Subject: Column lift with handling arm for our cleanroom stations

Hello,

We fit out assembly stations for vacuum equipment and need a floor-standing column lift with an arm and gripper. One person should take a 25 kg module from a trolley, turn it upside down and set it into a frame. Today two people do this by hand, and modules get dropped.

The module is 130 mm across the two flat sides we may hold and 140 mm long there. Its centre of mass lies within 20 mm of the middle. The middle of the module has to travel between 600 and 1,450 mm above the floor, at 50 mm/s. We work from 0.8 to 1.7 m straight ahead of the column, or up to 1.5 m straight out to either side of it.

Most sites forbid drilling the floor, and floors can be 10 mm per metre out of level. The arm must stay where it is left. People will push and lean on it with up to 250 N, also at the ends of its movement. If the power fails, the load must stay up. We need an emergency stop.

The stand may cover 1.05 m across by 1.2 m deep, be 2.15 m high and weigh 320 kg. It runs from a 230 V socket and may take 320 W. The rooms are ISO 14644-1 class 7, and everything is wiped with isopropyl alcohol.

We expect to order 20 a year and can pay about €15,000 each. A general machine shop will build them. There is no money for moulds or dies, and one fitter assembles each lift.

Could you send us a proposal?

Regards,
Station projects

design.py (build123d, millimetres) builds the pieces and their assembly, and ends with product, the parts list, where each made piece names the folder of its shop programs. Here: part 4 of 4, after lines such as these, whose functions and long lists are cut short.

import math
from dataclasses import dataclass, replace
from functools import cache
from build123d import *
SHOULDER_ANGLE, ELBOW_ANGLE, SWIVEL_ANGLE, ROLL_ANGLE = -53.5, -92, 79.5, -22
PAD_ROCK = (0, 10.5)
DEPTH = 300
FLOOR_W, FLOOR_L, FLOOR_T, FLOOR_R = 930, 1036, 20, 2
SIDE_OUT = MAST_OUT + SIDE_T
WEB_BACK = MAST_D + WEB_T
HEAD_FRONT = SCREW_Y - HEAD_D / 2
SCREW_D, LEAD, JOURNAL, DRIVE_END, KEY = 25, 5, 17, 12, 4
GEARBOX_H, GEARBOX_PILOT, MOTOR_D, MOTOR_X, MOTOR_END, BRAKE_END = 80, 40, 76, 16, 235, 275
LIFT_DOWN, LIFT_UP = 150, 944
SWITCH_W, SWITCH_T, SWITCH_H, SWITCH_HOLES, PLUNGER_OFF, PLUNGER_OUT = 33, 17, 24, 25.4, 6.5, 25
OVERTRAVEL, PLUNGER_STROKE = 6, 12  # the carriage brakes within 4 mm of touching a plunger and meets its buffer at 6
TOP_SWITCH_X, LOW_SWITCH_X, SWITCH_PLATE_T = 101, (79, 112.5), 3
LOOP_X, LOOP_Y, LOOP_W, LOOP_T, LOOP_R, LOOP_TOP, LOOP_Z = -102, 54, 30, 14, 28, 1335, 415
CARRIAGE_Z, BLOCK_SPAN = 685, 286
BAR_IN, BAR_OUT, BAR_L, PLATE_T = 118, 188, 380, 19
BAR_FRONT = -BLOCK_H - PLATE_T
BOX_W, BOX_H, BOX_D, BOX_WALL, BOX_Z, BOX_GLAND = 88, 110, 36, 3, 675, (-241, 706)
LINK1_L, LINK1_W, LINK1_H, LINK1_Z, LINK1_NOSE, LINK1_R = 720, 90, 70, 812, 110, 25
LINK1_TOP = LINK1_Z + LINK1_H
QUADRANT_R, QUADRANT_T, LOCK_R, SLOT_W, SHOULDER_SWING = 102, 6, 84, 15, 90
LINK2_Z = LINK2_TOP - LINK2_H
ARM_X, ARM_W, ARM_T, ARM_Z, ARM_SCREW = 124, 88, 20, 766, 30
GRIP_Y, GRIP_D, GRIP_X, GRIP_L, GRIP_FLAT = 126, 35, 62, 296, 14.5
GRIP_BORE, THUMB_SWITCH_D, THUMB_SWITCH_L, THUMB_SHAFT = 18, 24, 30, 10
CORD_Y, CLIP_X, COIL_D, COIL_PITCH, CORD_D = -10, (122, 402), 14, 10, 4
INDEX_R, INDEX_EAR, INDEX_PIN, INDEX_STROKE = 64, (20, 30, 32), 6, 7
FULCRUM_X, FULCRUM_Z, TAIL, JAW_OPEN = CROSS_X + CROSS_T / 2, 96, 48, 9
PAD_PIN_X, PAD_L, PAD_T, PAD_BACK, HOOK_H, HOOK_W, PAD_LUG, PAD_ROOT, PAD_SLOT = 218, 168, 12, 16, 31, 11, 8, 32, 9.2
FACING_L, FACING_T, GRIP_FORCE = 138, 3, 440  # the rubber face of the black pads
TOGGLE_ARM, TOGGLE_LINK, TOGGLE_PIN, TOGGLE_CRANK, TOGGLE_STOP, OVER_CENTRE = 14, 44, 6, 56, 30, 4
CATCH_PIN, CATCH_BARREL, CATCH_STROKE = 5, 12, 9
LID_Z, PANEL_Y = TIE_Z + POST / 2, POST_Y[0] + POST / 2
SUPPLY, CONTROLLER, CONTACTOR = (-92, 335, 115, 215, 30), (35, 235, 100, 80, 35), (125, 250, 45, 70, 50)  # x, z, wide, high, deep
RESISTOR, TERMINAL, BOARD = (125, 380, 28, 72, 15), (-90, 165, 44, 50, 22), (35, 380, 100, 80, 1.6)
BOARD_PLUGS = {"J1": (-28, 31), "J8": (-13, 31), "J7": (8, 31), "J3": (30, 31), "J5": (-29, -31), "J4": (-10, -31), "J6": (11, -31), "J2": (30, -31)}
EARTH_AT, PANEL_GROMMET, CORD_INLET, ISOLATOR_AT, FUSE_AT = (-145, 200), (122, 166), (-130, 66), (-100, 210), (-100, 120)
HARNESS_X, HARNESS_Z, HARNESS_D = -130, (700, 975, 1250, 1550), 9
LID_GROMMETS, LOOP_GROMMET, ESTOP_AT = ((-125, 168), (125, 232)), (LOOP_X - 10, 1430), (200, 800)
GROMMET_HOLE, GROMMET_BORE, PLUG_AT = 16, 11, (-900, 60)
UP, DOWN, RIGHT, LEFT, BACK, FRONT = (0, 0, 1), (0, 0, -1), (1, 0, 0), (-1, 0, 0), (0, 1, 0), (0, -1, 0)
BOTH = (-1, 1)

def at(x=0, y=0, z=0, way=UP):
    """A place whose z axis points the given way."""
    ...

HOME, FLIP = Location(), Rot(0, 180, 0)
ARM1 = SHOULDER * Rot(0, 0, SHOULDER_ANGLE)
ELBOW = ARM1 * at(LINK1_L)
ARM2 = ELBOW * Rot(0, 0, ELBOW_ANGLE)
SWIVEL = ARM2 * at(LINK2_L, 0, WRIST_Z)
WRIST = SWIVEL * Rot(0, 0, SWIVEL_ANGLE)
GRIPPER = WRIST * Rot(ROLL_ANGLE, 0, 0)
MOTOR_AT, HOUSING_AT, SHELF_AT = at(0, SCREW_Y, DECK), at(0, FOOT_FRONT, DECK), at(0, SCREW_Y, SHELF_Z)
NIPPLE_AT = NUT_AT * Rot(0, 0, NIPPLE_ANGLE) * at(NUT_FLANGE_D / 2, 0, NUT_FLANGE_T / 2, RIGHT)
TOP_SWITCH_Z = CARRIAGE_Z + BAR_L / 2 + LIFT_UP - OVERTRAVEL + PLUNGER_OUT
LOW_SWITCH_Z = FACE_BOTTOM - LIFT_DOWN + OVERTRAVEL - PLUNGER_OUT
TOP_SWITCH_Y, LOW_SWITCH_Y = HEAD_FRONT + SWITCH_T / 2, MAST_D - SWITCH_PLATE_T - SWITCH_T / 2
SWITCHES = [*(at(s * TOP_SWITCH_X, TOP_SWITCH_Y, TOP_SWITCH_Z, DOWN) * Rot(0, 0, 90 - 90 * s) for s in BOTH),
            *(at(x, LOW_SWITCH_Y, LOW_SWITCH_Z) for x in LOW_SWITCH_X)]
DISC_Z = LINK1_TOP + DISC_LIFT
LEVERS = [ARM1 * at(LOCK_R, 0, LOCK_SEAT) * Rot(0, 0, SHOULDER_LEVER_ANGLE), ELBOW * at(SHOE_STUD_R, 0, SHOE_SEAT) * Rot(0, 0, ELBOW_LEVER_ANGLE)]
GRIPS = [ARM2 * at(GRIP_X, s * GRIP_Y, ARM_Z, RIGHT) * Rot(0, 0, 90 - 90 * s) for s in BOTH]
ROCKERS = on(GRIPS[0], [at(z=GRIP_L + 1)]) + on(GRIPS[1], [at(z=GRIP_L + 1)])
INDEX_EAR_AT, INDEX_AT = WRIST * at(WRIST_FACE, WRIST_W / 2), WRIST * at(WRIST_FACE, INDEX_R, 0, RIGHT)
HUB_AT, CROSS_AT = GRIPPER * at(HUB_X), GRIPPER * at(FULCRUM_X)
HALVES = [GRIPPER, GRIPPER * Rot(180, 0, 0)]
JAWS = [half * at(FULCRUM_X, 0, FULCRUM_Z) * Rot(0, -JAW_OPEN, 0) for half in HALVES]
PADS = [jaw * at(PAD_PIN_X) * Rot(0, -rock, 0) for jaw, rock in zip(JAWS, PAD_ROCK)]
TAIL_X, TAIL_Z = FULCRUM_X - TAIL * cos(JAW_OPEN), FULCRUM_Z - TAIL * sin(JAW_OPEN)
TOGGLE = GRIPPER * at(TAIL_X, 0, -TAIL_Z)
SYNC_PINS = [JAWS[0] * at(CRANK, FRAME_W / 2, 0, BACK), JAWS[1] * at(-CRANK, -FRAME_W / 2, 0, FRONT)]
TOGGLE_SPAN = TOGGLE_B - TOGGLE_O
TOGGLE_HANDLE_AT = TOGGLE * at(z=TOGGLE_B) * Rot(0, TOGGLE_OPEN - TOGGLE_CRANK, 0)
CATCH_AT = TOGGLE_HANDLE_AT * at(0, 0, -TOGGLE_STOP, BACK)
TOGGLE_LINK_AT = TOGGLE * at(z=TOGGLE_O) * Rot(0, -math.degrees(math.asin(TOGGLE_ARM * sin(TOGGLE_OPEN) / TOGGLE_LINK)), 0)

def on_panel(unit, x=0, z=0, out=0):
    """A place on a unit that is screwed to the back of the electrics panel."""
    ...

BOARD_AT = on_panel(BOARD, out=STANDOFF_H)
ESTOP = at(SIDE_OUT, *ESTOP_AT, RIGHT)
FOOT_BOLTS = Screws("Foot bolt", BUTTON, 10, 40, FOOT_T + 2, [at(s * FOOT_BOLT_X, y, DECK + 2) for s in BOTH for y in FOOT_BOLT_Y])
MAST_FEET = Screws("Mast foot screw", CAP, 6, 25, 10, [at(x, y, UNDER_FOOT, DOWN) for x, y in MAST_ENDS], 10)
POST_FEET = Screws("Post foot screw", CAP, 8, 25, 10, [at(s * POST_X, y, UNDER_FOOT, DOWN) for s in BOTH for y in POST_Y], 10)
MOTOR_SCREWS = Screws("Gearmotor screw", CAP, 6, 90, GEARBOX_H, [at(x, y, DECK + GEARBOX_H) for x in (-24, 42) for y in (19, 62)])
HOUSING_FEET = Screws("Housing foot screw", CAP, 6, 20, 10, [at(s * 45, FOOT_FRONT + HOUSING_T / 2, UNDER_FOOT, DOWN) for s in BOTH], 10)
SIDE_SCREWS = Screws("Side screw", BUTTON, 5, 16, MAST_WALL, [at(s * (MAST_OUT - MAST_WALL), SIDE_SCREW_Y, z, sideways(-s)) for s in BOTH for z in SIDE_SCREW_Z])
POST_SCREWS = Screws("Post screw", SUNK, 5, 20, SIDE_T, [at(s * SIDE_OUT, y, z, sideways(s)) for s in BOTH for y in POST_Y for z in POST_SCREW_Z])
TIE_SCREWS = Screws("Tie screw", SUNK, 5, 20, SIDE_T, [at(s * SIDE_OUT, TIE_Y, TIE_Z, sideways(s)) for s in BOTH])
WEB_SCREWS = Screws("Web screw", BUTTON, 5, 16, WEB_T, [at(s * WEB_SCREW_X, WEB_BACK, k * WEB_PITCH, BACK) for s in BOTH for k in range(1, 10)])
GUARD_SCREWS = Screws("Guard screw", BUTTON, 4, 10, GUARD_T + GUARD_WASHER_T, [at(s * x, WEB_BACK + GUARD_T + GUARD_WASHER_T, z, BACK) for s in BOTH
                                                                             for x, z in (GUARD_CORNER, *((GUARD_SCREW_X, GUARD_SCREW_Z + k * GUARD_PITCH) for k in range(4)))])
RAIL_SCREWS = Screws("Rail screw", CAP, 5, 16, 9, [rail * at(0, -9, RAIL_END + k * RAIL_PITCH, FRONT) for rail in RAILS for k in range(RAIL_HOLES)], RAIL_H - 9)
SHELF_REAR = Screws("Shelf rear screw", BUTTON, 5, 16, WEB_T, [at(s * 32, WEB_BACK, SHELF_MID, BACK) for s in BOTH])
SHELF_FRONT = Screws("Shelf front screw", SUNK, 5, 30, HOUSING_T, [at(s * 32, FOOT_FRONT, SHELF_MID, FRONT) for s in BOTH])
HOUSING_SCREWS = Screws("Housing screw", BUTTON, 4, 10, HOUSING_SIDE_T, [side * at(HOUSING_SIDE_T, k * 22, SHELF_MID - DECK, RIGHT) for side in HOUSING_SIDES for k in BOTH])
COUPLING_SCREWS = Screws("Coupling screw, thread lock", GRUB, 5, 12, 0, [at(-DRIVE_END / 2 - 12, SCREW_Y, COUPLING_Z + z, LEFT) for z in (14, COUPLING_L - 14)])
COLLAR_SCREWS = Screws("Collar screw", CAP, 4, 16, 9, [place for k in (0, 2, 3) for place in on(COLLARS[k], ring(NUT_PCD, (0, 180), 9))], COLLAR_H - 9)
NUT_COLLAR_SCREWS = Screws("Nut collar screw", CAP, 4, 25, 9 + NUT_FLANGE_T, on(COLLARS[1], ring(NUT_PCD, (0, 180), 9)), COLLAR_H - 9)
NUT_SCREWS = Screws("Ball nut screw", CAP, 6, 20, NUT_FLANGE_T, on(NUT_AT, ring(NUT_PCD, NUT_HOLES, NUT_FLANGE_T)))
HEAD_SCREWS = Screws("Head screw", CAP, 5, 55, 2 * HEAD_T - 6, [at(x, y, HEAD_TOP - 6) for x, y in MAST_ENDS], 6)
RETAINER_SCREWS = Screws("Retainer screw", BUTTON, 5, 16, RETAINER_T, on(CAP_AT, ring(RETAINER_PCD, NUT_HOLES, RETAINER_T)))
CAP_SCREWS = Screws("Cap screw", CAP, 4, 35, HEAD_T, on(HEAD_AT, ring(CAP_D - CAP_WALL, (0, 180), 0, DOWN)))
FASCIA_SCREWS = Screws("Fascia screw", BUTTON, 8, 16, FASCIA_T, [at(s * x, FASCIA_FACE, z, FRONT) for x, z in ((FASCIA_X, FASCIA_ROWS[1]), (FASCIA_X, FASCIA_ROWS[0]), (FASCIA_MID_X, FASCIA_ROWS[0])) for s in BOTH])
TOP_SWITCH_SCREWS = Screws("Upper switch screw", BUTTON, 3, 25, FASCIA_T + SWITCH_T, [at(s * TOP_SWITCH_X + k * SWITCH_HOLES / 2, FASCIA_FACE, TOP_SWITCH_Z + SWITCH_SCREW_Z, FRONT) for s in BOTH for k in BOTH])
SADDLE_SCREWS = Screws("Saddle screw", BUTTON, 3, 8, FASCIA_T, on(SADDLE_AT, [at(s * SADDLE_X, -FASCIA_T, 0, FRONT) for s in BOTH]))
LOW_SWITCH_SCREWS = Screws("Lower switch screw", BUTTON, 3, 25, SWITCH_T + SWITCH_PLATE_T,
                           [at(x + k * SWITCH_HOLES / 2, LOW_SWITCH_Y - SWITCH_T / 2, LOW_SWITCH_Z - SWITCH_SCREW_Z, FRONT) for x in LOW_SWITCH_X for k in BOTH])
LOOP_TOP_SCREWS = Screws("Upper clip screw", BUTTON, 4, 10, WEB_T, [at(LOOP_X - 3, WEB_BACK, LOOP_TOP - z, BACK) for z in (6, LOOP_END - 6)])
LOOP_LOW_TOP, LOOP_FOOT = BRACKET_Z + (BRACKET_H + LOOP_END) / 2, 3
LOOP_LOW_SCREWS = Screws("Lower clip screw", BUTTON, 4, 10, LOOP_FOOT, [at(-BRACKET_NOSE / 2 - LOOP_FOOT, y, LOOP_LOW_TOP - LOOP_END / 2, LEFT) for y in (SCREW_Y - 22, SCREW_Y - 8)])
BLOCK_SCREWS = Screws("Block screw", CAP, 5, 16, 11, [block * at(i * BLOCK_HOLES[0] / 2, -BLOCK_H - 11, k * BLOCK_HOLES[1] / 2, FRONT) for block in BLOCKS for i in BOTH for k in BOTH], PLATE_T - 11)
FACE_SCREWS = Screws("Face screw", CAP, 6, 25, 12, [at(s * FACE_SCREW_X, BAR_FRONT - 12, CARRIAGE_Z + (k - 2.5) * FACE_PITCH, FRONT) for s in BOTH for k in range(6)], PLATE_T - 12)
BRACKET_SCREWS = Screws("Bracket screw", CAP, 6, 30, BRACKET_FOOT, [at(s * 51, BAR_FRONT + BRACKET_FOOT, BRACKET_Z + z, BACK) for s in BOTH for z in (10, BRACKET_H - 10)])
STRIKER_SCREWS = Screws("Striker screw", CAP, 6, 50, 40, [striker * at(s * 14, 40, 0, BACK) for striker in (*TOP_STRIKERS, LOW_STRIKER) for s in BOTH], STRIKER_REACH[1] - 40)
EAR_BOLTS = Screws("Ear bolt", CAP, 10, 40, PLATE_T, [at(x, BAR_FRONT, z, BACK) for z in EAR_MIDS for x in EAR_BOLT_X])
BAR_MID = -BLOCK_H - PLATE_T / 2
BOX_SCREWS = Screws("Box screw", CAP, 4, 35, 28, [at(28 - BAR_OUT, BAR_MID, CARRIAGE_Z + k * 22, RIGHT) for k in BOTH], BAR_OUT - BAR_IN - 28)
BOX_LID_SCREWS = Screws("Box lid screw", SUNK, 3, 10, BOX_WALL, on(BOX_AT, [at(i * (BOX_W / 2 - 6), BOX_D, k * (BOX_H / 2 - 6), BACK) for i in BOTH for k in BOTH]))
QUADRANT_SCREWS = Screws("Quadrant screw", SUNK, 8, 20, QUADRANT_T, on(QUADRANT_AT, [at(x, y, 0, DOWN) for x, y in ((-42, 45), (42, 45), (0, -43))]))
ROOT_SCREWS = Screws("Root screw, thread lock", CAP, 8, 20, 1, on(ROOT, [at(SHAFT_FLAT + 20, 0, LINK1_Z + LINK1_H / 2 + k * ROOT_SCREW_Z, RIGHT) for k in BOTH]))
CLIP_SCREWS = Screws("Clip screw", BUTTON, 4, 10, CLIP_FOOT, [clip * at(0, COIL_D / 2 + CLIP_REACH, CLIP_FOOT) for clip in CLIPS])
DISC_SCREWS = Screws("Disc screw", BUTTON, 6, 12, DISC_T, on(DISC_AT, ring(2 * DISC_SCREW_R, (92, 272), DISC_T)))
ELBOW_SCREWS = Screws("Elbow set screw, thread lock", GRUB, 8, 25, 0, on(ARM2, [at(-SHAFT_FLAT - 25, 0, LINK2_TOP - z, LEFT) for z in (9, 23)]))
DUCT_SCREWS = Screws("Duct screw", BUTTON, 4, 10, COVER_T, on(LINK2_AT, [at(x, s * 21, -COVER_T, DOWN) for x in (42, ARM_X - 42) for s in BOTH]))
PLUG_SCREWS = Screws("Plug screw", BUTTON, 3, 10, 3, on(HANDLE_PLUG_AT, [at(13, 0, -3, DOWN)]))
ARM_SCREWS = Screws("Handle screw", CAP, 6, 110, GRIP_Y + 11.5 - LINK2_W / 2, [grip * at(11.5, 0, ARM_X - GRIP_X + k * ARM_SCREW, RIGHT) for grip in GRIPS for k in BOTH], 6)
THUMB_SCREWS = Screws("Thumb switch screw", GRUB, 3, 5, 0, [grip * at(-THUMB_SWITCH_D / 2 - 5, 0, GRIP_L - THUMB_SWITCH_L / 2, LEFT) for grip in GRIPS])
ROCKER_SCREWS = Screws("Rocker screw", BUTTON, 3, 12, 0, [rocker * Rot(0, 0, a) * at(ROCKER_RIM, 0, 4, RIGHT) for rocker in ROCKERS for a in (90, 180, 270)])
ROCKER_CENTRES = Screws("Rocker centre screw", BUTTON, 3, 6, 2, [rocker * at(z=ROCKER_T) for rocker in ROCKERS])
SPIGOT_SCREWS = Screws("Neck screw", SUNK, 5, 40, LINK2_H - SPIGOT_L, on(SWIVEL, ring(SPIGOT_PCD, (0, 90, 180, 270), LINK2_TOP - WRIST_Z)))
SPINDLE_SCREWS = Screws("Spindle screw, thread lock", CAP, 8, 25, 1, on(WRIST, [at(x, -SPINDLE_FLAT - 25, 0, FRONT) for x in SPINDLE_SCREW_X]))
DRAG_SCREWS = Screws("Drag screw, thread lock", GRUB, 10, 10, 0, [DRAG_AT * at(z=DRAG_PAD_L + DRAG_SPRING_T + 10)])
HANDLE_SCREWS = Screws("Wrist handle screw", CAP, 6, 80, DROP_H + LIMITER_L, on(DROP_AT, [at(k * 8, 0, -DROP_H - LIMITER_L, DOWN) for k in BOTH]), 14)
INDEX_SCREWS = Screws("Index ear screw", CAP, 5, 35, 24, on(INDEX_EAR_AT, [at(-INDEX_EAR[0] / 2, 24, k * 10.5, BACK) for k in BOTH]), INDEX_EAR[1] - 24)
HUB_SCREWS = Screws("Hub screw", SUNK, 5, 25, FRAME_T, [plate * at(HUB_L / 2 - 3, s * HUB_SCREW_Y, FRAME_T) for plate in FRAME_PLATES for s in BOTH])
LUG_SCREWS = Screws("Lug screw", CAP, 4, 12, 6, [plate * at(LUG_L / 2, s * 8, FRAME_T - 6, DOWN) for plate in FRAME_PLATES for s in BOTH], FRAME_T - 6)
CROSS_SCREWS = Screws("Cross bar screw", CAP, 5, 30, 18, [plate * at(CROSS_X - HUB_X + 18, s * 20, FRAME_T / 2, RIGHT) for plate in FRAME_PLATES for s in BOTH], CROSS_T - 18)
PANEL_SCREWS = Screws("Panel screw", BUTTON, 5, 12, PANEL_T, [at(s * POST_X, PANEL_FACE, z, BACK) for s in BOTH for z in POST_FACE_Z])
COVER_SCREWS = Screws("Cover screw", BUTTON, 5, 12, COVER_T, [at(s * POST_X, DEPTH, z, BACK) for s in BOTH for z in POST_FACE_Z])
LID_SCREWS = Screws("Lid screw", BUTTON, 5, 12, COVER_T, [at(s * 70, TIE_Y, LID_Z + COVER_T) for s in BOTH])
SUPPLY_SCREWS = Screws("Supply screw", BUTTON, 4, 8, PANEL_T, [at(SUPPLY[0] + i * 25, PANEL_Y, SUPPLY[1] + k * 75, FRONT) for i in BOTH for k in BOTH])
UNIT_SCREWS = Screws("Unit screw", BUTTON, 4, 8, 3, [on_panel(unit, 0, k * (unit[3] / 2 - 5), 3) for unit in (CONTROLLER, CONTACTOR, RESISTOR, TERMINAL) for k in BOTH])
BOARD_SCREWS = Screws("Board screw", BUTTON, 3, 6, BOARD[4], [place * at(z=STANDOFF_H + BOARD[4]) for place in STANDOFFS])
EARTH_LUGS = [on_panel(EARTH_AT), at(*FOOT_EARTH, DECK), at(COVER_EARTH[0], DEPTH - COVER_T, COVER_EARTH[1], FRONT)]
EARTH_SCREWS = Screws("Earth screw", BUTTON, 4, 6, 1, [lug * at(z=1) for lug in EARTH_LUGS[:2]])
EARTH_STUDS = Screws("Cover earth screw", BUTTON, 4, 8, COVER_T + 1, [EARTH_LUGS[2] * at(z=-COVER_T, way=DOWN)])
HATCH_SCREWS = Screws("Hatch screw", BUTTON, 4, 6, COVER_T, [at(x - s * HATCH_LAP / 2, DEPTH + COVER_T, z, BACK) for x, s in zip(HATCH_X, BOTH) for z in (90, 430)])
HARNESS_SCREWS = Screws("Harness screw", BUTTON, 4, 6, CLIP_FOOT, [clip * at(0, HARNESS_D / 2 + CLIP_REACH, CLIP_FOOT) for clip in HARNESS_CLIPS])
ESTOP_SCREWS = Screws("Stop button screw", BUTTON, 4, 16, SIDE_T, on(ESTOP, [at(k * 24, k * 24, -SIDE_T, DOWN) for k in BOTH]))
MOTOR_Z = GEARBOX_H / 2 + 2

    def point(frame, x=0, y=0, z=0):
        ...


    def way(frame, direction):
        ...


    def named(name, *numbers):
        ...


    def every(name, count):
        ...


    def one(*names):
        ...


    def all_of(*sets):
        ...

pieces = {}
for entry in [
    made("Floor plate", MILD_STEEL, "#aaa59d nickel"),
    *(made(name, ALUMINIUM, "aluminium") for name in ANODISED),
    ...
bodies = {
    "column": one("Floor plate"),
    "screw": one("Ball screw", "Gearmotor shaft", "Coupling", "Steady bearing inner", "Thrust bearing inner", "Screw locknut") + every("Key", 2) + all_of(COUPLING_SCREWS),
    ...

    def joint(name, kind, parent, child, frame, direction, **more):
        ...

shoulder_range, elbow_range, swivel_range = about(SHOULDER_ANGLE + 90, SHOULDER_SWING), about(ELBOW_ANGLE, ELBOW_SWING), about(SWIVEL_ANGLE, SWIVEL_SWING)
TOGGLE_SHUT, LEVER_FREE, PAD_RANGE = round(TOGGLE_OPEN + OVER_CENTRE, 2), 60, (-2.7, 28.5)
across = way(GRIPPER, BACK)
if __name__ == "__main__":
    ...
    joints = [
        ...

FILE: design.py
        joint("elbow", "hinge", "upper link", "fore link", ELBOW * at(z=LINK1_Z), UP, range=elbow_range,
              after={"elbow lock": LEVER_FREE, "shoulder lock": LEVER_FREE, "shoulder": -SHOULDER_ANGLE - 90, "swivel": -SWIVEL_ANGLE}, holds_by=["Upper shoe-1", "Elbow disc-1"]),
        joint("swivel", "hinge", "fore link", "wrist", SWIVEL, UP, range=swivel_range, holds_by=["Drag pad-1", "Swivel drum-1"]),
        joint("roll", "hinge", "wrist", "gripper", HUB_AT, RIGHT, holds_by=["Thrust washer-1", "Hub-1"]),
        # A sixth of a turn frees each lock; turned on, the levers unscrew right out
        joint("shoulder lock", "screw", "upper link", "shoulder lever", LEVERS[0], UP, range=[0, LEVER_FREE], pitch=1.5),
        joint("elbow lock", "screw", "upper link", "elbow lever", LEVERS[1], UP, range=[0, LEVER_FREE], pitch=1.5),
        # The plunger's own spring and rest notch hold the pin in and out; they are inside the unit
        joint("index", "slide", "wrist", "index pin", INDEX_AT, UP, range=[0, INDEX_STROKE], after={"roll": -90 - ROLL_ANGLE}, holds_by=["Index pin-1", "Index plunger-1"]),
        joint("upper jaw", "hinge", "gripper", "upper jaw", JAWS[0], BACK),
        joint("lower jaw", "hinge", "gripper", "lower jaw", JAWS[1], BACK),
        joint("crossed link", "hinge", "upper jaw", "crossed link", SYNC_PINS[0], UP),
        joint("trunnion", "hinge", "lower jaw", "toggle base", TOGGLE, BACK),
        joint("rod", "slide", "toggle base", "rod", TOGGLE, UP, range=[0, TOGGLE_ARM + TOGGLE_LINK - TOGGLE_SPAN]),
        # Shut, the disc springs press the handle past centre onto its stop; open, only its rivets' friction keeps it
        joint("grip", "hinge", "rod", "toggle handle", TOGGLE_HANDLE_AT, FRONT, range=[0, TOGGLE_SHUT], holds_by=["Toggle handle-1", "Toggle base-1"]),
        joint("toggle link", "hinge", "toggle base", "toggle link", TOGGLE_LINK_AT, BACK),
        # The locking pin goes in only when the handle is shut; its spring and rest notch are inside the barrel
        joint("catch", "slide", "toggle handle", "toggle catch", CATCH_AT, UP, range=[0, CATCH_STROKE], after={"grip": TOGGLE_SHUT}, holds_by=["Toggle catch-1", "Toggle handle-1"]),
        *(joint(f"{side} pad", "hinge", f"{side} jaw", f"{side} pad", pad, FRONT, range=[round(end - rock, 1) for end in PAD_RANGE], holds_by=[f"Pad washer-{2 * k}", f"Jaw pad-{k}"])
          for k, side, pad, rock in zip((1, 2), ("upper", "lower"), PADS, PAD_ROCK)),
        *(joint(f"rocker {k}", "hinge", "fore link", f"rocker {k}", ROCKERS[k - 1], UP, range=[-20, 20], holds_by=[f"Thumb switch shaft-{k}", f"Thumb switch-{k}"]) for k in (1, 2)),
        *(joint(f"plunger {k}", "slide", "column", f"plunger {k}", SWITCHES[k - 1], DOWN, range=[0, PLUNGER_STROKE]) for k in range(1, 5)),
        joint("stop button", "slide", "column", "stop button", ESTOP, DOWN, range=[0, 4], holds_by=["Emergency stop button-1", "Stop station-1"]),
    ]

    def pressed(piece, numbers, *hosts):
        return [[f"{piece}-{k}", host, "press"] for k, host in zip(numbers, hosts)]

    joins = [
        *pressed("Foot dowel", (1, 2), "Floor plate-1", "Floor plate-1"),
        *pressed("Ear dowel", (1, 2, 3, 4), *["Upper ear-1"] * 2, *["Lower ear-1"] * 2),
        *pressed("Taper bearing cup", (1, 2, 3, 4), "Upper ear-1", "Lower ear-1", "Upper link-1", "Upper link-1"),
        *pressed("Bearing shield", (1, 2), "Upper ear-1", "Lower ear-1"),
        ["Swivel bearing outer-1", "Wrist block-1", "press"], ["Shoulder seal-1", "Lower ear-1", "press"],
        *(join for name in ("Mast dowel", "Head dowel") for join in pressed(name, (1, 2), "Left mast-1", "Right mast-1")),
        *pressed("Stop tube", (1, 2), *named("Bellows collar", 1, 4)),
        *pressed("Lift buffer", (1, 2), *named("Bellows collar", 2, 3)),
        *pressed("Shoulder stop pin", (1, 2), *["Upper link-1"] * 2),
        *pressed("Disc dowel", (1, 2), *["Elbow shaft-1"] * 2),
        *pressed("Hub dowel", (1, 2, 3, 4), *["Hub-1"] * 4),
        *([f"Pad facing-{k}", f"Jaw pad-{k}", "glue"] for k in (1, 2)),
        *([strip, "Floor plate-1", "glue"] for strip in every("Cross strip", 2) + every("Side strip", 2)),
        *pressed("Handle sleeve", (1, 2), "Wrist handle-1", "Wrist handle-1"),
        *pressed("Handle dowel", (1, 2), "Wrist block-1", "Wrist block-1"),
        *pressed("Roll bush", (1, 2), "Hub-1", "Hub-1"),
        *pressed("Fulcrum pin", (1, 2), "Cross bar-1", "Cross bar-1"),
        *pressed("Jaw bush", range(1, 9), *["Upper jaw-1"] * 4, *["Lower jaw-1"] * 4),
        *pressed("Link bush", (1, 2), "Crossed link-1", "Crossed link-1"),
        *pressed("Pad pin", (1, 2), "Upper jaw-1", "Lower jaw-1"),
        ["Steady bearing inner-1", "Ball screw-1", "press"],  # a light j5 push fit, drawn size on size
        *pressed("Shoe dowel", (1, 2), *["Upper link-1"] * 2), ["Swivel stop pin-1", "Wrist block-1", "press"],
        *pressed("Elbow stop pin", (1, 2, 3), "Fore link-1", "Upper link-1", "Upper link-1"),
        *pressed("Hatch nut", range(1, 5), *["Rear cover-1"] * 4),
        ["Swivel bumper-1", "Swivel stop pin-1", "press"], ["Swivel seal-1", "Wrist shaft-1", "press"], ["Isolator-1", "Rear cover-1", "snap"],
        *([grommet, wall, "snap"] for grommet, wall in zip(every("Web grommet", 3) + one("Panel grommet") + every("Lid grommet", 2), ["Web-1"] * 3 + ["Electrics panel-1"] + ["Rear cover-1"] * 2)),
        *([clip, "Coiled cord-1", "clamp"] for clip in every("Cord clip", 2)),
        *([f"{piece}-{k}", bellows, "crimp"] for piece in ("Bellows clip", "Bellows collar") for k, bellows in enumerate(["Lower bellows-1"] * 2 + ["Upper bellows-1"] * 2, 1)),
        *([clip, "Cable sleeve-1", "clamp"] for clip in one("Upper sleeve clip", "Lower sleeve clip")),
    ]

    # ---------------------------------------------------------------- order of assembly
    def put(copies, direction=UP, travel=40, frame=HOME):
        return {"put": [copies] if isinstance(copies, str) else copies, "from": way(frame, direction), "travel": travel}

    def drive(screws, *numbers):
        """Steps that screw in the set, or some of it: one step for each direction."""
        steps = {}
        for k in numbers or range(1, len(screws.places) + 1):
            steps.setdefault(tuple(round(v, 5) + 0.0 for v in way(screws.places[k - 1], UP)), []).append(f"{screws.name}-{k}")
        return [{"put": copies, "from": list(direction), "travel": screws.length + screws.sunk + 3} for direction, copies in steps.items()]

    def group(name, first, *steps):
        return {"group": name, "steps": [{"put": [first]}, *steps]}

    def bearing(name, k=1):
        return [f"{name} bearing outer-{k}", f"{name} bearing inner-{k}"]

    def taper(k):
        return [f"Taper bearing cup-{k}", f"Taper bearing cone-{k}"]

    def switch(k):
        return [f"Limit switch-{k}", f"Switch plunger-{k}"]

    def jaw_steps(k, side, trunnion):
        frame, first = JAWS[k - 1], 4 * k - 3
        return group(f"{side} jaw", f"{side.capitalize()} jaw-1", put(trunnion, BACK, 60, frame),
                     put(named("Jaw bush", first, first + 2), FRONT, 20, frame), put(named("Jaw bush", first + 1, first + 3), BACK, 20, frame),
                     put(f"Jaw pad-{k}", DOWN, 40, frame), put(f"Pad facing-{k}", DOWN, 25, PADS[k - 1]),
                     put(named("Pad washer", 2 * k - 1, 2 * k), UP, 30, frame), put(f"Pad pin-{k}", BACK, 25, frame))

    def grip_steps(k):
        frame = GRIPS[k - 1]
        return [put(f"Handle arm-{k}", RIGHT, 40, frame), put(f"Grip-{k}", RIGHT, 40, frame), *drive(ARM_SCREWS, 2 * k - 1, 2 * k),
                put([f"Thumb switch-{k}", f"Thumb switch shaft-{k}"], UP, 45, frame), *drive(THUMB_SCREWS, k), put(f"Thumb rocker-{k}", UP, 20, frame),
                *drive(ROCKER_CENTRES, k), *drive(ROCKER_SCREWS, 3 * k - 2, 3 * k - 1, 3 * k)]

    order = [
        {"put": one("Floor plate")},
        *(put(strip) for strip in every("Cross strip", 2) + every("Side strip", 2)),
        put(every("Foot dowel", 2)),
        *(group(f"{side} mast", f"{side.capitalize()} mast-1", put(f"Mast dowel-{k}", DOWN, 15), put(f"Head dowel-{k}", UP, 15)) for k, side in ((1, "left"), (2, "right"))),
        group("column", "Foot plate-1", put(one("Gearmotor", "Gearmotor shaft")), *drive(MOTOR_SCREWS), put("@left mast"), put("@right mast"), *drive(MAST_FEET),
              put("Housing front-1"), *drive(HOUSING_FEET), put("Web-1", UP, 1850), *drive(WEB_SCREWS), put(every("Post", 4)), *drive(POST_FEET),
              put("Left side plate-1", LEFT), put("Right side plate-1", RIGHT), *drive(POST_SCREWS), *drive(SIDE_SCREWS)),
        put("@column"), put(every("Foot washer", 4)), *drive(FOOT_BOLTS),
        put("Earth lug-2"), *drive(EARTH_SCREWS, 2), put(every("Harness clip", 4), BACK), *drive(HARNESS_SCREWS), put("Stop gland-1", LEFT, 15),
        put(every("Web grommet", 3), FRONT, 15), put("Switch plate-1", FRONT), put(switch(3), FRONT), put(switch(4), FRONT), *drive(LOW_SWITCH_SCREWS),
        put("Key-1", RIGHT, 10), put("Coupling-1", UP, 35), put("Bearing shelf-1"), *drive(SHELF_REAR), *drive(SHELF_FRONT),
        put(bearing("Steady"), UP, 20), group("lower stop", "Bellows collar-1", put("Stop tube-1")), put("@lower stop"), *drive(COLLAR_SCREWS, 1, 2),
        put(every("Rail", 2), FRONT), *drive(RAIL_SCREWS), put(named("Guide block", 1, 3), UP, 1350), put(named("Guide block", 2, 4), UP, 1100),
        group("left bar", "Side bar-2", put("Junction box-1", LEFT), *drive(BOX_SCREWS)),
        put("@left bar", FRONT), put("Side bar-1", FRONT), *drive(BLOCK_SCREWS),
        {"put": one("Lower bellows"), "in_place": "threaded"},  # squeezed short and stood on its collar before the screw goes through
        group("screw", "Ball screw-1", put("Ball nut-1", UP, 1300), put("Grease nipple-1", UP, 15, NIPPLE_AT), put("Nut bracket-1", UP, 1300), *drive(NUT_SCREWS),
              put("Bellows collar-2", DOWN, 490), *drive(NUT_COLLAR_SCREWS), put("Lift buffer-1", DOWN, 490),
              put("Bellows collar-3", UP, 1220), *drive(COLLAR_SCREWS, 3, 4), put("Lift buffer-2", UP, 1220),
              put("Lower sleeve clip-1", LEFT, 15), *drive(LOOP_LOW_SCREWS), put("Key-2", RIGHT, 10)),
        put("@screw", UP, 1700), {"put": all_of(COUPLING_SCREWS), "path": [[-60, 0, 0], [0, -120, 0]]},
        group("carriage", "Face plate-1", put(every("Ear dowel", 4), FRONT), put(one("Upper ear", "Lower ear"), FRONT), *drive(EAR_BOLTS), put("Shoulder seal-1", UP, 15),
              put("Shoulder quadrant-1", FRONT, 210), *drive(QUADRANT_SCREWS), put(every("Upper striker", 2) + one("Lower striker"), BACK), *drive(STRIKER_SCREWS)),
        put("@carriage", FRONT, 130), *drive(FACE_SCREWS), *drive(BRACKET_SCREWS),  # the bracket finds its place on the screw before they are tightened
        put("Upper sleeve clip-1", FRONT, 110), *drive(LOOP_TOP_SCREWS), {"put": one("Cable sleeve"), "in_place": "threaded"},
        put("Window guard-1", BACK, 20), put(every("Guard washer", len(GUARD_SCREWS.places)), BACK, 10), *drive(GUARD_SCREWS),
        {"put": one("Upper bellows"), "in_place": "threaded"}, put(every("Head block", 2), UP, 50),
        group("head", "Head beam-1", put("Bellows collar-4", DOWN), *drive(COLLAR_SCREWS, 5, 6), put("Stop tube-2", DOWN)),
        put("@head", UP, 240), *drive(HEAD_SCREWS), {"put": every("Bellows clip", 4), "in_place": "opened"},
        put(bearing("Thrust")), put("Bearing retainer-1"), *drive(RETAINER_SCREWS), put("Screw locknut-1"), put("Top cap-1"),
        *({"put": [copy], "path": [[0, 0, -45], [-40 * s, 0, 0], [0, -150, 0]]} for copy, s in zip(all_of(CAP_SCREWS), BOTH)),
        group("fascia", "Fascia-1", put(switch(1), BACK), put(switch(2), BACK), *drive(TOP_SWITCH_SCREWS), put(every("Switch nut", 4), BACK, 10),
              put("Cable saddle-1", BACK), *drive(SADDLE_SCREWS)),
        put("@fascia", FRONT), *drive(FASCIA_SCREWS), *({"put": [copy], "path": [[15 * s, 0, 0], [0, -120, 0]]} for copy, s in zip(every("Housing side", 2), BOTH)), *drive(HOUSING_SCREWS),
        group("panel", "Electrics panel-1", put(one("Power supply", "Motor controller", "Stop contactor", "Braking resistor", "Mains terminal", "Earth lug"), BACK),
              put("Panel grommet-1", BACK, 15), *drive(SUPPLY_SCREWS), *drive(UNIT_SCREWS), *drive(EARTH_SCREWS, 1), put(every("Standoff", 4), BACK), put("Interlock board-1", BACK), *drive(BOARD_SCREWS)),
        put("@panel", UP, 400), *drive(PANEL_SCREWS), put("Tie bar-1"), *drive(TIE_SCREWS),
        put(one("Stop station", "Emergency stop button"), RIGHT), *drive(ESTOP_SCREWS),
        group("cover", "Rear cover-1", put(every("Hatch nut", 4), FRONT, 10), put(one("Mains gland", "Isolator", "Fuse holder"), BACK), put(one("Mains gland nut", "Fuse holder nut"), FRONT),
              *drive(EARTH_STUDS), put("Earth lug-3", FRONT, 15), put("Earth nut-1", FRONT, 15), put(every("Lid grommet", 2))),
        {"put": ["@cover"], "path": [[0, 0, 5], [0, 260, 0]]}, *drive(COVER_SCREWS), *drive(LID_SCREWS), put("Rear hatch-1", BACK), *drive(HATCH_SCREWS), put("Mains plug-1"),
        put("Box gland-1", FRONT), put("Junction box lid-1", BACK), *drive(BOX_LID_SCREWS),
        group("upper link", "Upper link-1", put(named("Elbow stop pin", 2, 3), DOWN, 20), put(every("Shoulder stop pin", 2), UP, 25)),
        {"put": ["@upper link"], "path": [[0, 0, -QUADRANT_T], way(ARM1, (150, 0, 0))]}, put("Shoulder spacer-1", DOWN, 70), put(taper(1)), put(taper(2), DOWN),
        put("Shoulder shaft-1", DOWN, 210), *drive(ROOT_SCREWS), put("Pivot locknut-1"), put("Bearing shield-1"), put("Bearing shield-2", DOWN),
        put("Lock puck-1", RIGHT, 50, ARM1), put("Lock washer-1"), put("Lock lever-1", UP, 50),
        put(taper(3)), put(taper(4), DOWN), put(every("Shoe dowel", 2)), put("Lower shoe-1"),
        group("elbow shaft", "Elbow shaft-1", put(every("Disc dowel", 2), UP, 15)), put("@elbow shaft", UP, 140),
        group("fore link", "Fore link-1", put(one("Elbow stop pin", "Elbow spacer")), put("Handle plug-1", DOWN), *drive(PLUG_SCREWS), *grip_steps(1), *grip_steps(2)),
        put("@fore link", DOWN, 70), put("Pivot locknut-2", DOWN), *drive(ELBOW_SCREWS), put("Elbow disc-1"), *drive(DISC_SCREWS), put("Elbow gland-1"),
        put("Upper shoe-1"), put("Lock lever-2", UP, 50), put("Duct cover-1", DOWN), *drive(DUCT_SCREWS),
        put("Coiled cord-1"), {"put": every("Cord clip", 2), "in_place": "opened"}, *drive(CLIP_SCREWS),
        put("Wrist shaft-1", DOWN), *drive(SPIGOT_SCREWS), put("Swivel seal-1", DOWN, 70),
        group("wrist", "Wrist block-1", put(bearing("Swivel", 1), DOWN, 55), put("Swivel drum-1", DOWN), put(bearing("Swivel", 2), DOWN),
              put("Swivel stop pin-1"), put("Swivel bumper-1", UP, 50), put(every("Handle dowel", 2), DOWN, 15),
              put("Roll spindle-1", RIGHT, 50, WRIST), *drive(SPINDLE_SCREWS), put("Index ear-1", BACK, 20, WRIST), *drive(INDEX_SCREWS),
              put(one("Index plunger", "Index pin"), LEFT, 40, WRIST)),
        put("@wrist", DOWN, 70), put("Wrist locknut-1", DOWN),
        put("Drag pad-1", BACK, 25, WRIST), put("Drag spring-1", BACK, 20, WRIST), *drive(DRAG_SCREWS), put("Handle bracket-1", DOWN),
        group("handle", "Wrist handle-1", put(every("Handle sleeve", 2), DOWN)), put("@handle", DOWN), *drive(HANDLE_SCREWS),
        put("Thrust washer-1", RIGHT, 60, WRIST),
        group("hub", "Hub-1", put("Roll bush-1", LEFT, 20, GRIPPER), put("Roll bush-2", RIGHT, 25, GRIPPER),
              *(put(named("Hub dowel", 2 * k - 1, 2 * k), UP, 15, HALVES[k - 1]) for k in (1, 2))),
        put("@hub", RIGHT, 50, WRIST), put("Roll shim-1", RIGHT, 20, WRIST), put("Roll friction spring-1", RIGHT, 20, WRIST), put("Roll shim-2", RIGHT, 20, WRIST), put("Wrist locknut-2", RIGHT, 20, WRIST),
        *(step for k in (1, 2) for step in (group(f"frame plate {k}", f"Frame plate-{k}", put(f"Index lug-{k}", UP, 20, HALVES[k - 1]), *drive(LUG_SCREWS, 2 * k - 1, 2 * k)),
                                            put(f"@frame plate {k}", UP, 20, HALVES[k - 1]))),
        *drive(HUB_SCREWS), put("Cross bar-1", RIGHT, 20, GRIPPER), *drive(CROSS_SCREWS),
        jaw_steps(2, "lower", "Toggle trunnion-1"), put("@lower jaw", DOWN, 40, GRIPPER), put("Fulcrum pin-2", FRONT, 60, GRIPPER),
        put(one("Toggle base", "Toggle plunger", "Toggle handle", "Toggle catch", "Toggle link", "Toggle grip"), DOWN, 50, GRIPPER),
        put("Push rod-1", UP, 150, GRIPPER), *(put(copy, UP, 65, GRIPPER) for copy in one("Rod stem, thread lock") + every("Rod locknut", 2) + one("Rod washer", "Disc spring stack")),
        jaw_steps(1, "upper", "Rod trunnion-1"), put("@upper jaw", UP, 45, GRIPPER), put("Fulcrum pin-1", FRONT, 60, GRIPPER), put("Rod nut-1", UP, 20, GRIPPER),
        group("crossed link", "Crossed link-1", put(every("Link bush", 2), BACK, 10, GRIPPER)), put("@crossed link", BACK, 20, GRIPPER),
        put(every("Link pin, thread lock", 2), BACK, 25, GRIPPER),
    ]

    # ---------------------------------------------------------------- cables
    def run(body, d, *corners, frame=HOME):
        """Points and directions along straight legs whose corners are rounded to 3.6 cable diameters."""
        spots = [Vector(point(frame, *corner)) for corner in corners]
        ways = [(b - a).normalized() for a, b in zip(spots, spots[1:])]
        stations = [(spots[0], ways[0])]
        for corner, before, after in zip(spots[1:], ways, ways[1:]):
            back = 3.6 * d * math.tan(math.radians(before.get_angle(after)) / 2)
            stations += [(corner - before * back, before), (corner + after * back, after)]
        stations.append((spots[-1], ways[-1]))
        return [[body, [round(v, 2) for v in spot], [round(v, 4) for v in direction]] for spot, direction in stations]

    def cable(d, *runs, finish="black rubber"):
        return {"d": d, "finish": finish, "through": [station for stations in runs for station in stations]}

    def terminal(unit, x=0, z=0):
        return point(on_panel(unit, x, z, unit[4]))

    def out_to(spot, y):
        return spot[0], y, spot[2]

    def jumper(d, start, end, y, finish="grey rubber"):
        return cable(d, run("column", d, start, out_to(start, y), out_to(end, y), end), finish=finish)

    plug = {name: point(BOARD_AT, x, y, BOARD[4]) for name, (x, y) in BOARD_PLUGS.items()}
    supply_row = [point(on_panel(SUPPLY, x, 7 - SUPPLY[3] / 2, 18)) for x in (-42, -30, 0, 12, 28, 42, -18)]
    motor_plug = [point(MOTOR_AT, MOTOR_X + x, 176, MOTOR_Z + MOTOR_D / 2 + 10) for x in (-6, 7)]
    to_motor, fuse_tail = terminal(CONTACTOR, -12, -16), (FUSE_AT[0], DEPTH - 32, FUSE_AT[1])
    isolator_tabs = [(ISOLATOR_AT[0] + 2.6 * s, DEPTH - 17.1, ISOLATOR_AT[1]) for s in BOTH]
    mains_in, earth = terminal(TERMINAL, 0, -8), [point(lug, 0, 12, 5) for lug in EARTH_LUGS]
    (left_x, left_y), (right_x, right_y) = LID_GROMMETS
    UNDER_LID, OVER_LID, BEHIND_WEB, IN_CLIPS = LID_Z - 30, LID_Z + 45, WEB_BACK + 26, WEB_BACK + HARNESS_D / 2 + 1
    switch_z, chain_up = TOP_SWITCH_Z + SWITCH_H / 2, LOOP_X + 2 * LOOP_R
    coil_z, gland_top = LINK1_TOP + COIL_D / 2 + 1, DISC_Z + 22
    duct_z, gland_mouth = LINK2_Z + 4, (BOX_GLAND[0], BAR_FRONT - 22, BOX_GLAND[1])
    hanging = [["carriage", list(gland_mouth), list(FRONT)], ["carriage", [-205, -165, 705], [0.55, -0.83, 0.1]],
               ["upper link", point(ARM1, CLIP_X[0] - 28, -78, 868), way(ARM1, (0.5, 0.6, 0.62))], ["upper link", point(ARM1, CLIP_X[0] - 6, CORD_Y - 6, coil_z + 1), way(ARM1, (0.4, 0.92, 0))]]
    lying = run("upper link", COIL_D, (CLIP_X[1] + 8, CORD_Y, coil_z), (585, CORD_Y, coil_z), (LINK1_L - 22, 0, gland_top + 8), frame=ARM1)

    # Rails:  230 V 1.6 A from the plug through fuse and isolator to the supply; earth to the supply, and by a lead and lug each to panel, column and cover.
    #         24 V 13.4 A from the supply to the controller (2.5 mm2), and 1 A fused to the board (J1).
    # Motor:  controller output through both poles of the contactor, 2 x 2.5 mm2 to the gearmotor's plug; the resistor takes what a falling load feeds back.
    # Brake:  board J8. Q1 lifts it only while the contactor is fed and the controller's release contact (J7) is shut; a trip or a dead controller drops it.
    #         The contact shuts once motor current has flowed at the start and stays shut until the command ends, since a sinking load may need no current.
    # Stop:   the button (J2) feeds the rockers and the brake, so it cuts the commands, the contactor's coil (J3) and the brake.
    # Inputs: rockers on J4 through sleeve, junction box and coiled cord, the left one wired mirrored so that both read alike; opposite commands block each other.
    #         At each end (J5, J6) one switch takes the controller's command away (J7), and the other drops contactor and brake. No two plugs on the board are alike.
    cables = [
        cable(7, run("column", 7, mains_in, out_to(mains_in, 260), (CORD_INLET[0], 260, CORD_INLET[1]), (CORD_INLET[0], DEPTH + 58, CORD_INLET[1]), (-190, DEPTH + 40, 34),
                     (-370, 252, FLOOR_T + 4), (-490, 215, FLOOR_T + 4), (-640, 150, 4), (-800, 97, 4), (PLUG_AT[0] + 40, PLUG_AT[1], 7), (*PLUG_AT, 7))),
        jumper(2.5, terminal(TERMINAL, 16, -8), fuse_tail, 220, "brown rubber"),
        jumper(2.5, (fuse_tail[0] + 3, *fuse_tail[1:]), isolator_tabs[0], 250, "brown rubber"),
        jumper(2.5, isolator_tabs[1], supply_row[0], 215, "brown rubber"),
        jumper(4, terminal(TERMINAL, -4, 8), supply_row[1], 196, "blue rubber"),
        jumper(2.5, terminal(TERMINAL, -16, 8), earth[0], 186, "green rubber"),
        jumper(2.5, terminal(TERMINAL, -12, 8), supply_row[6], 206, "green rubber"),
        cable(2.5, run("column", 2.5, terminal(TERMINAL, -12, -8), out_to(terminal(TERMINAL, -12, -8), earth[1][1]), earth[1]), finish="green rubber"),
        jumper(2.5, terminal(TERMINAL, -18, -8), earth[2], 235, "green rubber"),
        jumper(3.6, supply_row[5], terminal(CONTROLLER, -25, -18), 214, "red rubber"),
        jumper(7, terminal(CONTROLLER, 20, -18), terminal(CONTACTOR, -12, 16), 228, "black rubber"),
        jumper(3.6, supply_row[4], terminal(CONTROLLER, -42, 0), 202, "black rubber"),
        jumper(4, supply_row[2], plug["J1"], 200),
        jumper(4, plug["J3"], terminal(CONTACTOR, 10, 18), 220),
        jumper(4, plug["J7"], terminal(CONTROLLER, 8, 20), 204),
        jumper(4, terminal(CONTROLLER, 40, 20), terminal(RESISTOR, 0, -20), 206),
        cable(7, run("column", 7, to_motor, out_to(to_motor, 256), (40, 256, 215), (*motor_plug[0][:2], 180), motor_plug[0])),
        cable(4, run("column", 4, plug["J8"], out_to(plug["J8"], motor_plug[1][1]), motor_plug[1]), finish="grey rubber"),
        cable(4, run("column", 4, plug["J2"], out_to(plug["J2"], right_y), (right_x, right_y, plug["J2"][2] + 15), (right_x, right_y, 700), (right_x, *ESTOP_AT), (SIDE_OUT, *ESTOP_AT))),
        cable(4, run("column", 4, plug["J5"], out_to(plug["J5"], 195), (-60, 195, UNDER_LID), (left_x - 3, left_y, UNDER_LID), (left_x - 3, left_y, OVER_LID),
                     (HARNESS_X - 2.2, IN_CLIPS, OVER_LID + 110), (HARNESS_X - 2.2, IN_CLIPS, 1700), (-TOP_SWITCH_X, BEHIND_WEB - 5, switch_z), (-TOP_SWITCH_X, HEAD_FRONT + SWITCH_T, switch_z))),
        cable(3, run("column", 3, *((s * (TOP_SWITCH_X - SWITCH_W / 2), HEAD_FRONT + 3.5, switch_z + 5) for s in BOTH))),

        cable(4, run("column", 4, plug["J6"], out_to(plug["J6"], 236), (PANEL_GROMMET[0], 236, PANEL_GROMMET[1]), (PANEL_GROMMET[0], LOW_SWITCH_Y - 5, PANEL_GROMMET[1]),
                     (PANEL_GROMMET[0], LOW_SWITCH_Y - 5, LOW_SWITCH_Z - SWITCH_H))),
        cable(3, run("column", 3, *((x, LOW_SWITCH_Y, LOW_SWITCH_Z - SWITCH_H - z) for x, z in ((LOW_SWITCH_X[0], 0), (LOW_SWITCH_X[0], 14), (LOW_SWITCH_X[1] - 5, 14), (LOW_SWITCH_X[1] - 5, 0))))),
        cable(4, run("column", 4, plug["J4"], out_to(plug["J4"], 205), (-55, 205, UNDER_LID), (left_x + 3, left_y, UNDER_LID), (left_x + 3, left_y, OVER_LID),
                     (HARNESS_X + 2.2, IN_CLIPS, OVER_LID + 110), (HARNESS_X + 2.2, IN_CLIPS, 1340), (LOOP_GROMMET[0], BEHIND_WEB, LOOP_GROMMET[1]),
                     (LOOP_GROMMET[0], LOOP_Y - 2, LOOP_GROMMET[1]),
                     (LOOP_X, LOOP_Y, LOOP_TOP + 20), (LOOP_X, LOOP_Y, LOOP_Z)),
              [["column", [LOOP_X + LOOP_R, LOOP_Y, LOOP_Z - LOOP_R], list(RIGHT)], ["column", [chain_up, LOOP_Y, LOOP_Z], list(UP)]],
              run("carriage", 4, (chain_up, LOOP_Y, LOOP_LOW_TOP - 5), (chain_up, LOOP_Y, LOOP_LOW_TOP + 30), (-85, BAR_MID, LOOP_LOW_TOP + 30), (-85, BAR_MID, CARRIAGE_Z),
                  (-BAR_OUT - 42, BAR_MID, CARRIAGE_Z), (-BAR_OUT - 42, BAR_MID, BOX_Z - 10))),
        cable(CORD_D, run("carriage", CORD_D, (BOX_GLAND[0] - 10, BAR_FRONT + 17, BOX_Z - 10), (BOX_GLAND[0], BAR_FRONT + 20, BOX_GLAND[1]), gland_mouth)),
        cable(COIL_D, hanging),
        cable(COIL_D, lying),
        cable(CORD_D, lying[-1:], run("fore link", CORD_D, (0, 0, gland_top), (0, 0, duct_z), (ARM_X - 70, 0, duct_z), (ARM_X - 30, 0, ARM_Z), (ARM_X - 9, 0, ARM_Z), frame=ARM2)),
        *(cable(2.5, run("fore link", 2.5, (ARM_X, s * 9, ARM_Z), (ARM_X, s * (GRIP_Y + 1), ARM_Z), (ARM_X + ARM_SCREW, s * (GRIP_Y + 1), ARM_Z + 6),
                         (GRIP_X + GRIP_L - THUMB_SWITCH_L, s * GRIP_Y, ARM_Z), frame=ARM2)) for s in BOTH),
    ]

    def stops(name, span, *between):
        return [{"joint": name, "at": end, "between": list(between)} for end in span]

    product = {
        "name": "column lift manipulator arm",
        "yearly": 20,
        "pieces": pieces,
        "bodies": bodies,
        "joins": joins,
        "joints": joints,
        "loops": [
            {"between": ["crossed link", "lower jaw"], "at": point(SYNC_PINS[1]), "axis": across},
            {"between": ["rod", "upper jaw"], "at": point(TOGGLE, z=2 * TAIL_Z), "axis": across},
            {"between": ["toggle link", "toggle handle"], "at": point(TOGGLE_LINK_AT, z=TOGGLE_LINK), "axis": across},
        ],
        "couples": [{"follows": "screw", "drive": "lift", "ratio": -360 / LEAD, "between": ["Ball screw-1", "Ball nut-1"], "unit": True}],
        "followers": [{"joint": f"plunger {k}", "between": [f"Switch plunger-{k}", striker], "toward": -1}
                      for k, striker in zip(range(1, 5), ["Upper striker-1", "Upper striker-2", "Lower striker-1", "Lower striker-1"])],
        "stops": [*stops("lift", [-LIFT_DOWN], "Lift buffer-1", "Stop tube-1"), *stops("lift", [LIFT_UP], "Lift buffer-2", "Stop tube-2"),
                  *(stop for end, pin in zip(shoulder_range, every("Shoulder stop pin", 2)) for stop in stops("shoulder", [end], pin, "Shoulder quadrant-1")),
                  *stops("elbow", elbow_range[:1], "Elbow stop pin-1", "Elbow stop pin-3"), *stops("elbow", elbow_range[1:], "Elbow stop pin-1", "Elbow stop pin-2"),
                  *stops("swivel", swivel_range, "Swivel bumper-1", "Fore link-1"), *stops("grip", [TOGGLE_SHUT], "Toggle handle-1", "Toggle base-1"),
                  *stops("grip", [0], "Toggle plunger-1", "Toggle base-1")],
        # The bellows fold along the screw and the sleeve rolls in its loop; none of them ends the travel
        "slings": [[copy, "column", "carriage"] for copy in one("Lower bellows", "Upper bellows", "Cable sleeve")],
        # 250 W at 3000 rpm is 0.8 N m; through 5:1 (0.75) and a lead of 5 (0.9) the drive could give 3400 N.
        "drives": [{"joint": "lift", "by": ["Gearmotor-1", "Gearmotor shaft-1"], "rated": 900, "peak": 1100, "speed": 50, "brake": True}],
        "tools": [{"on": "Jaw pad-1", "at": point(PADS[0], z=-PAD_BACK - PAD_T - FACING_T), "payload_kg": 25}],
        # The clamp's 2000 N give 440 N on each pad; at a friction of 0.6 the two facings hold 530 N, twice the rated load, at any roll.
        "carries": [{"on": every("Jaw pad", 2), "newtons": 245}],
        "tolerances": {"together": [["Elbow shaft", "Elbow disc"]]},
        "cables": cables,
        "order": order,
        "show": [
            {"move": {"shoulder lock": LEVER_FREE, "elbow lock": LEVER_FREE}, "seconds": 0.4},
            {"move": {"lift": -100, "shoulder": -25, "elbow": 60, "swivel": -50, "roll": -68, "lower pad": -PAD_ROCK[1]}, "seconds": 1.3},
            {"move": {"grip": TOGGLE_SHUT}, "seconds": 0.6},
            {"move": {"catch": CATCH_STROKE}, "seconds": 0.2},
            {"move": {"lift": 620}, "seconds": 1.5},
            {"move": {"shoulder": -85, "elbow": 150, "swivel": -110, "roll": 112}, "seconds": 1.6},
            {"move": {"lift": 250}, "seconds": 0.9},
            {"move": {"catch": 0}, "seconds": 0.2},
            {"move": {"grip": 0}, "seconds": 0.5},
        ],
        "spec": {"grams": 286000, "size": [None, None, 1927], "volts": 230, "watts": 320,
                 "work": [{"drive": "grip", "by": "hand", "out": "upper jaw", "travel": JAW_OPEN, "newtons": GRIP_FORCE * PAD_PIN_X}],
                 # A hand's 250 N on the handles, against each stop.
                 "loads": [{"joint": name, "newton_metres": moment} for name, moment in (("shoulder", 325), ("elbow", 150), ("swivel", 50))]},
    }
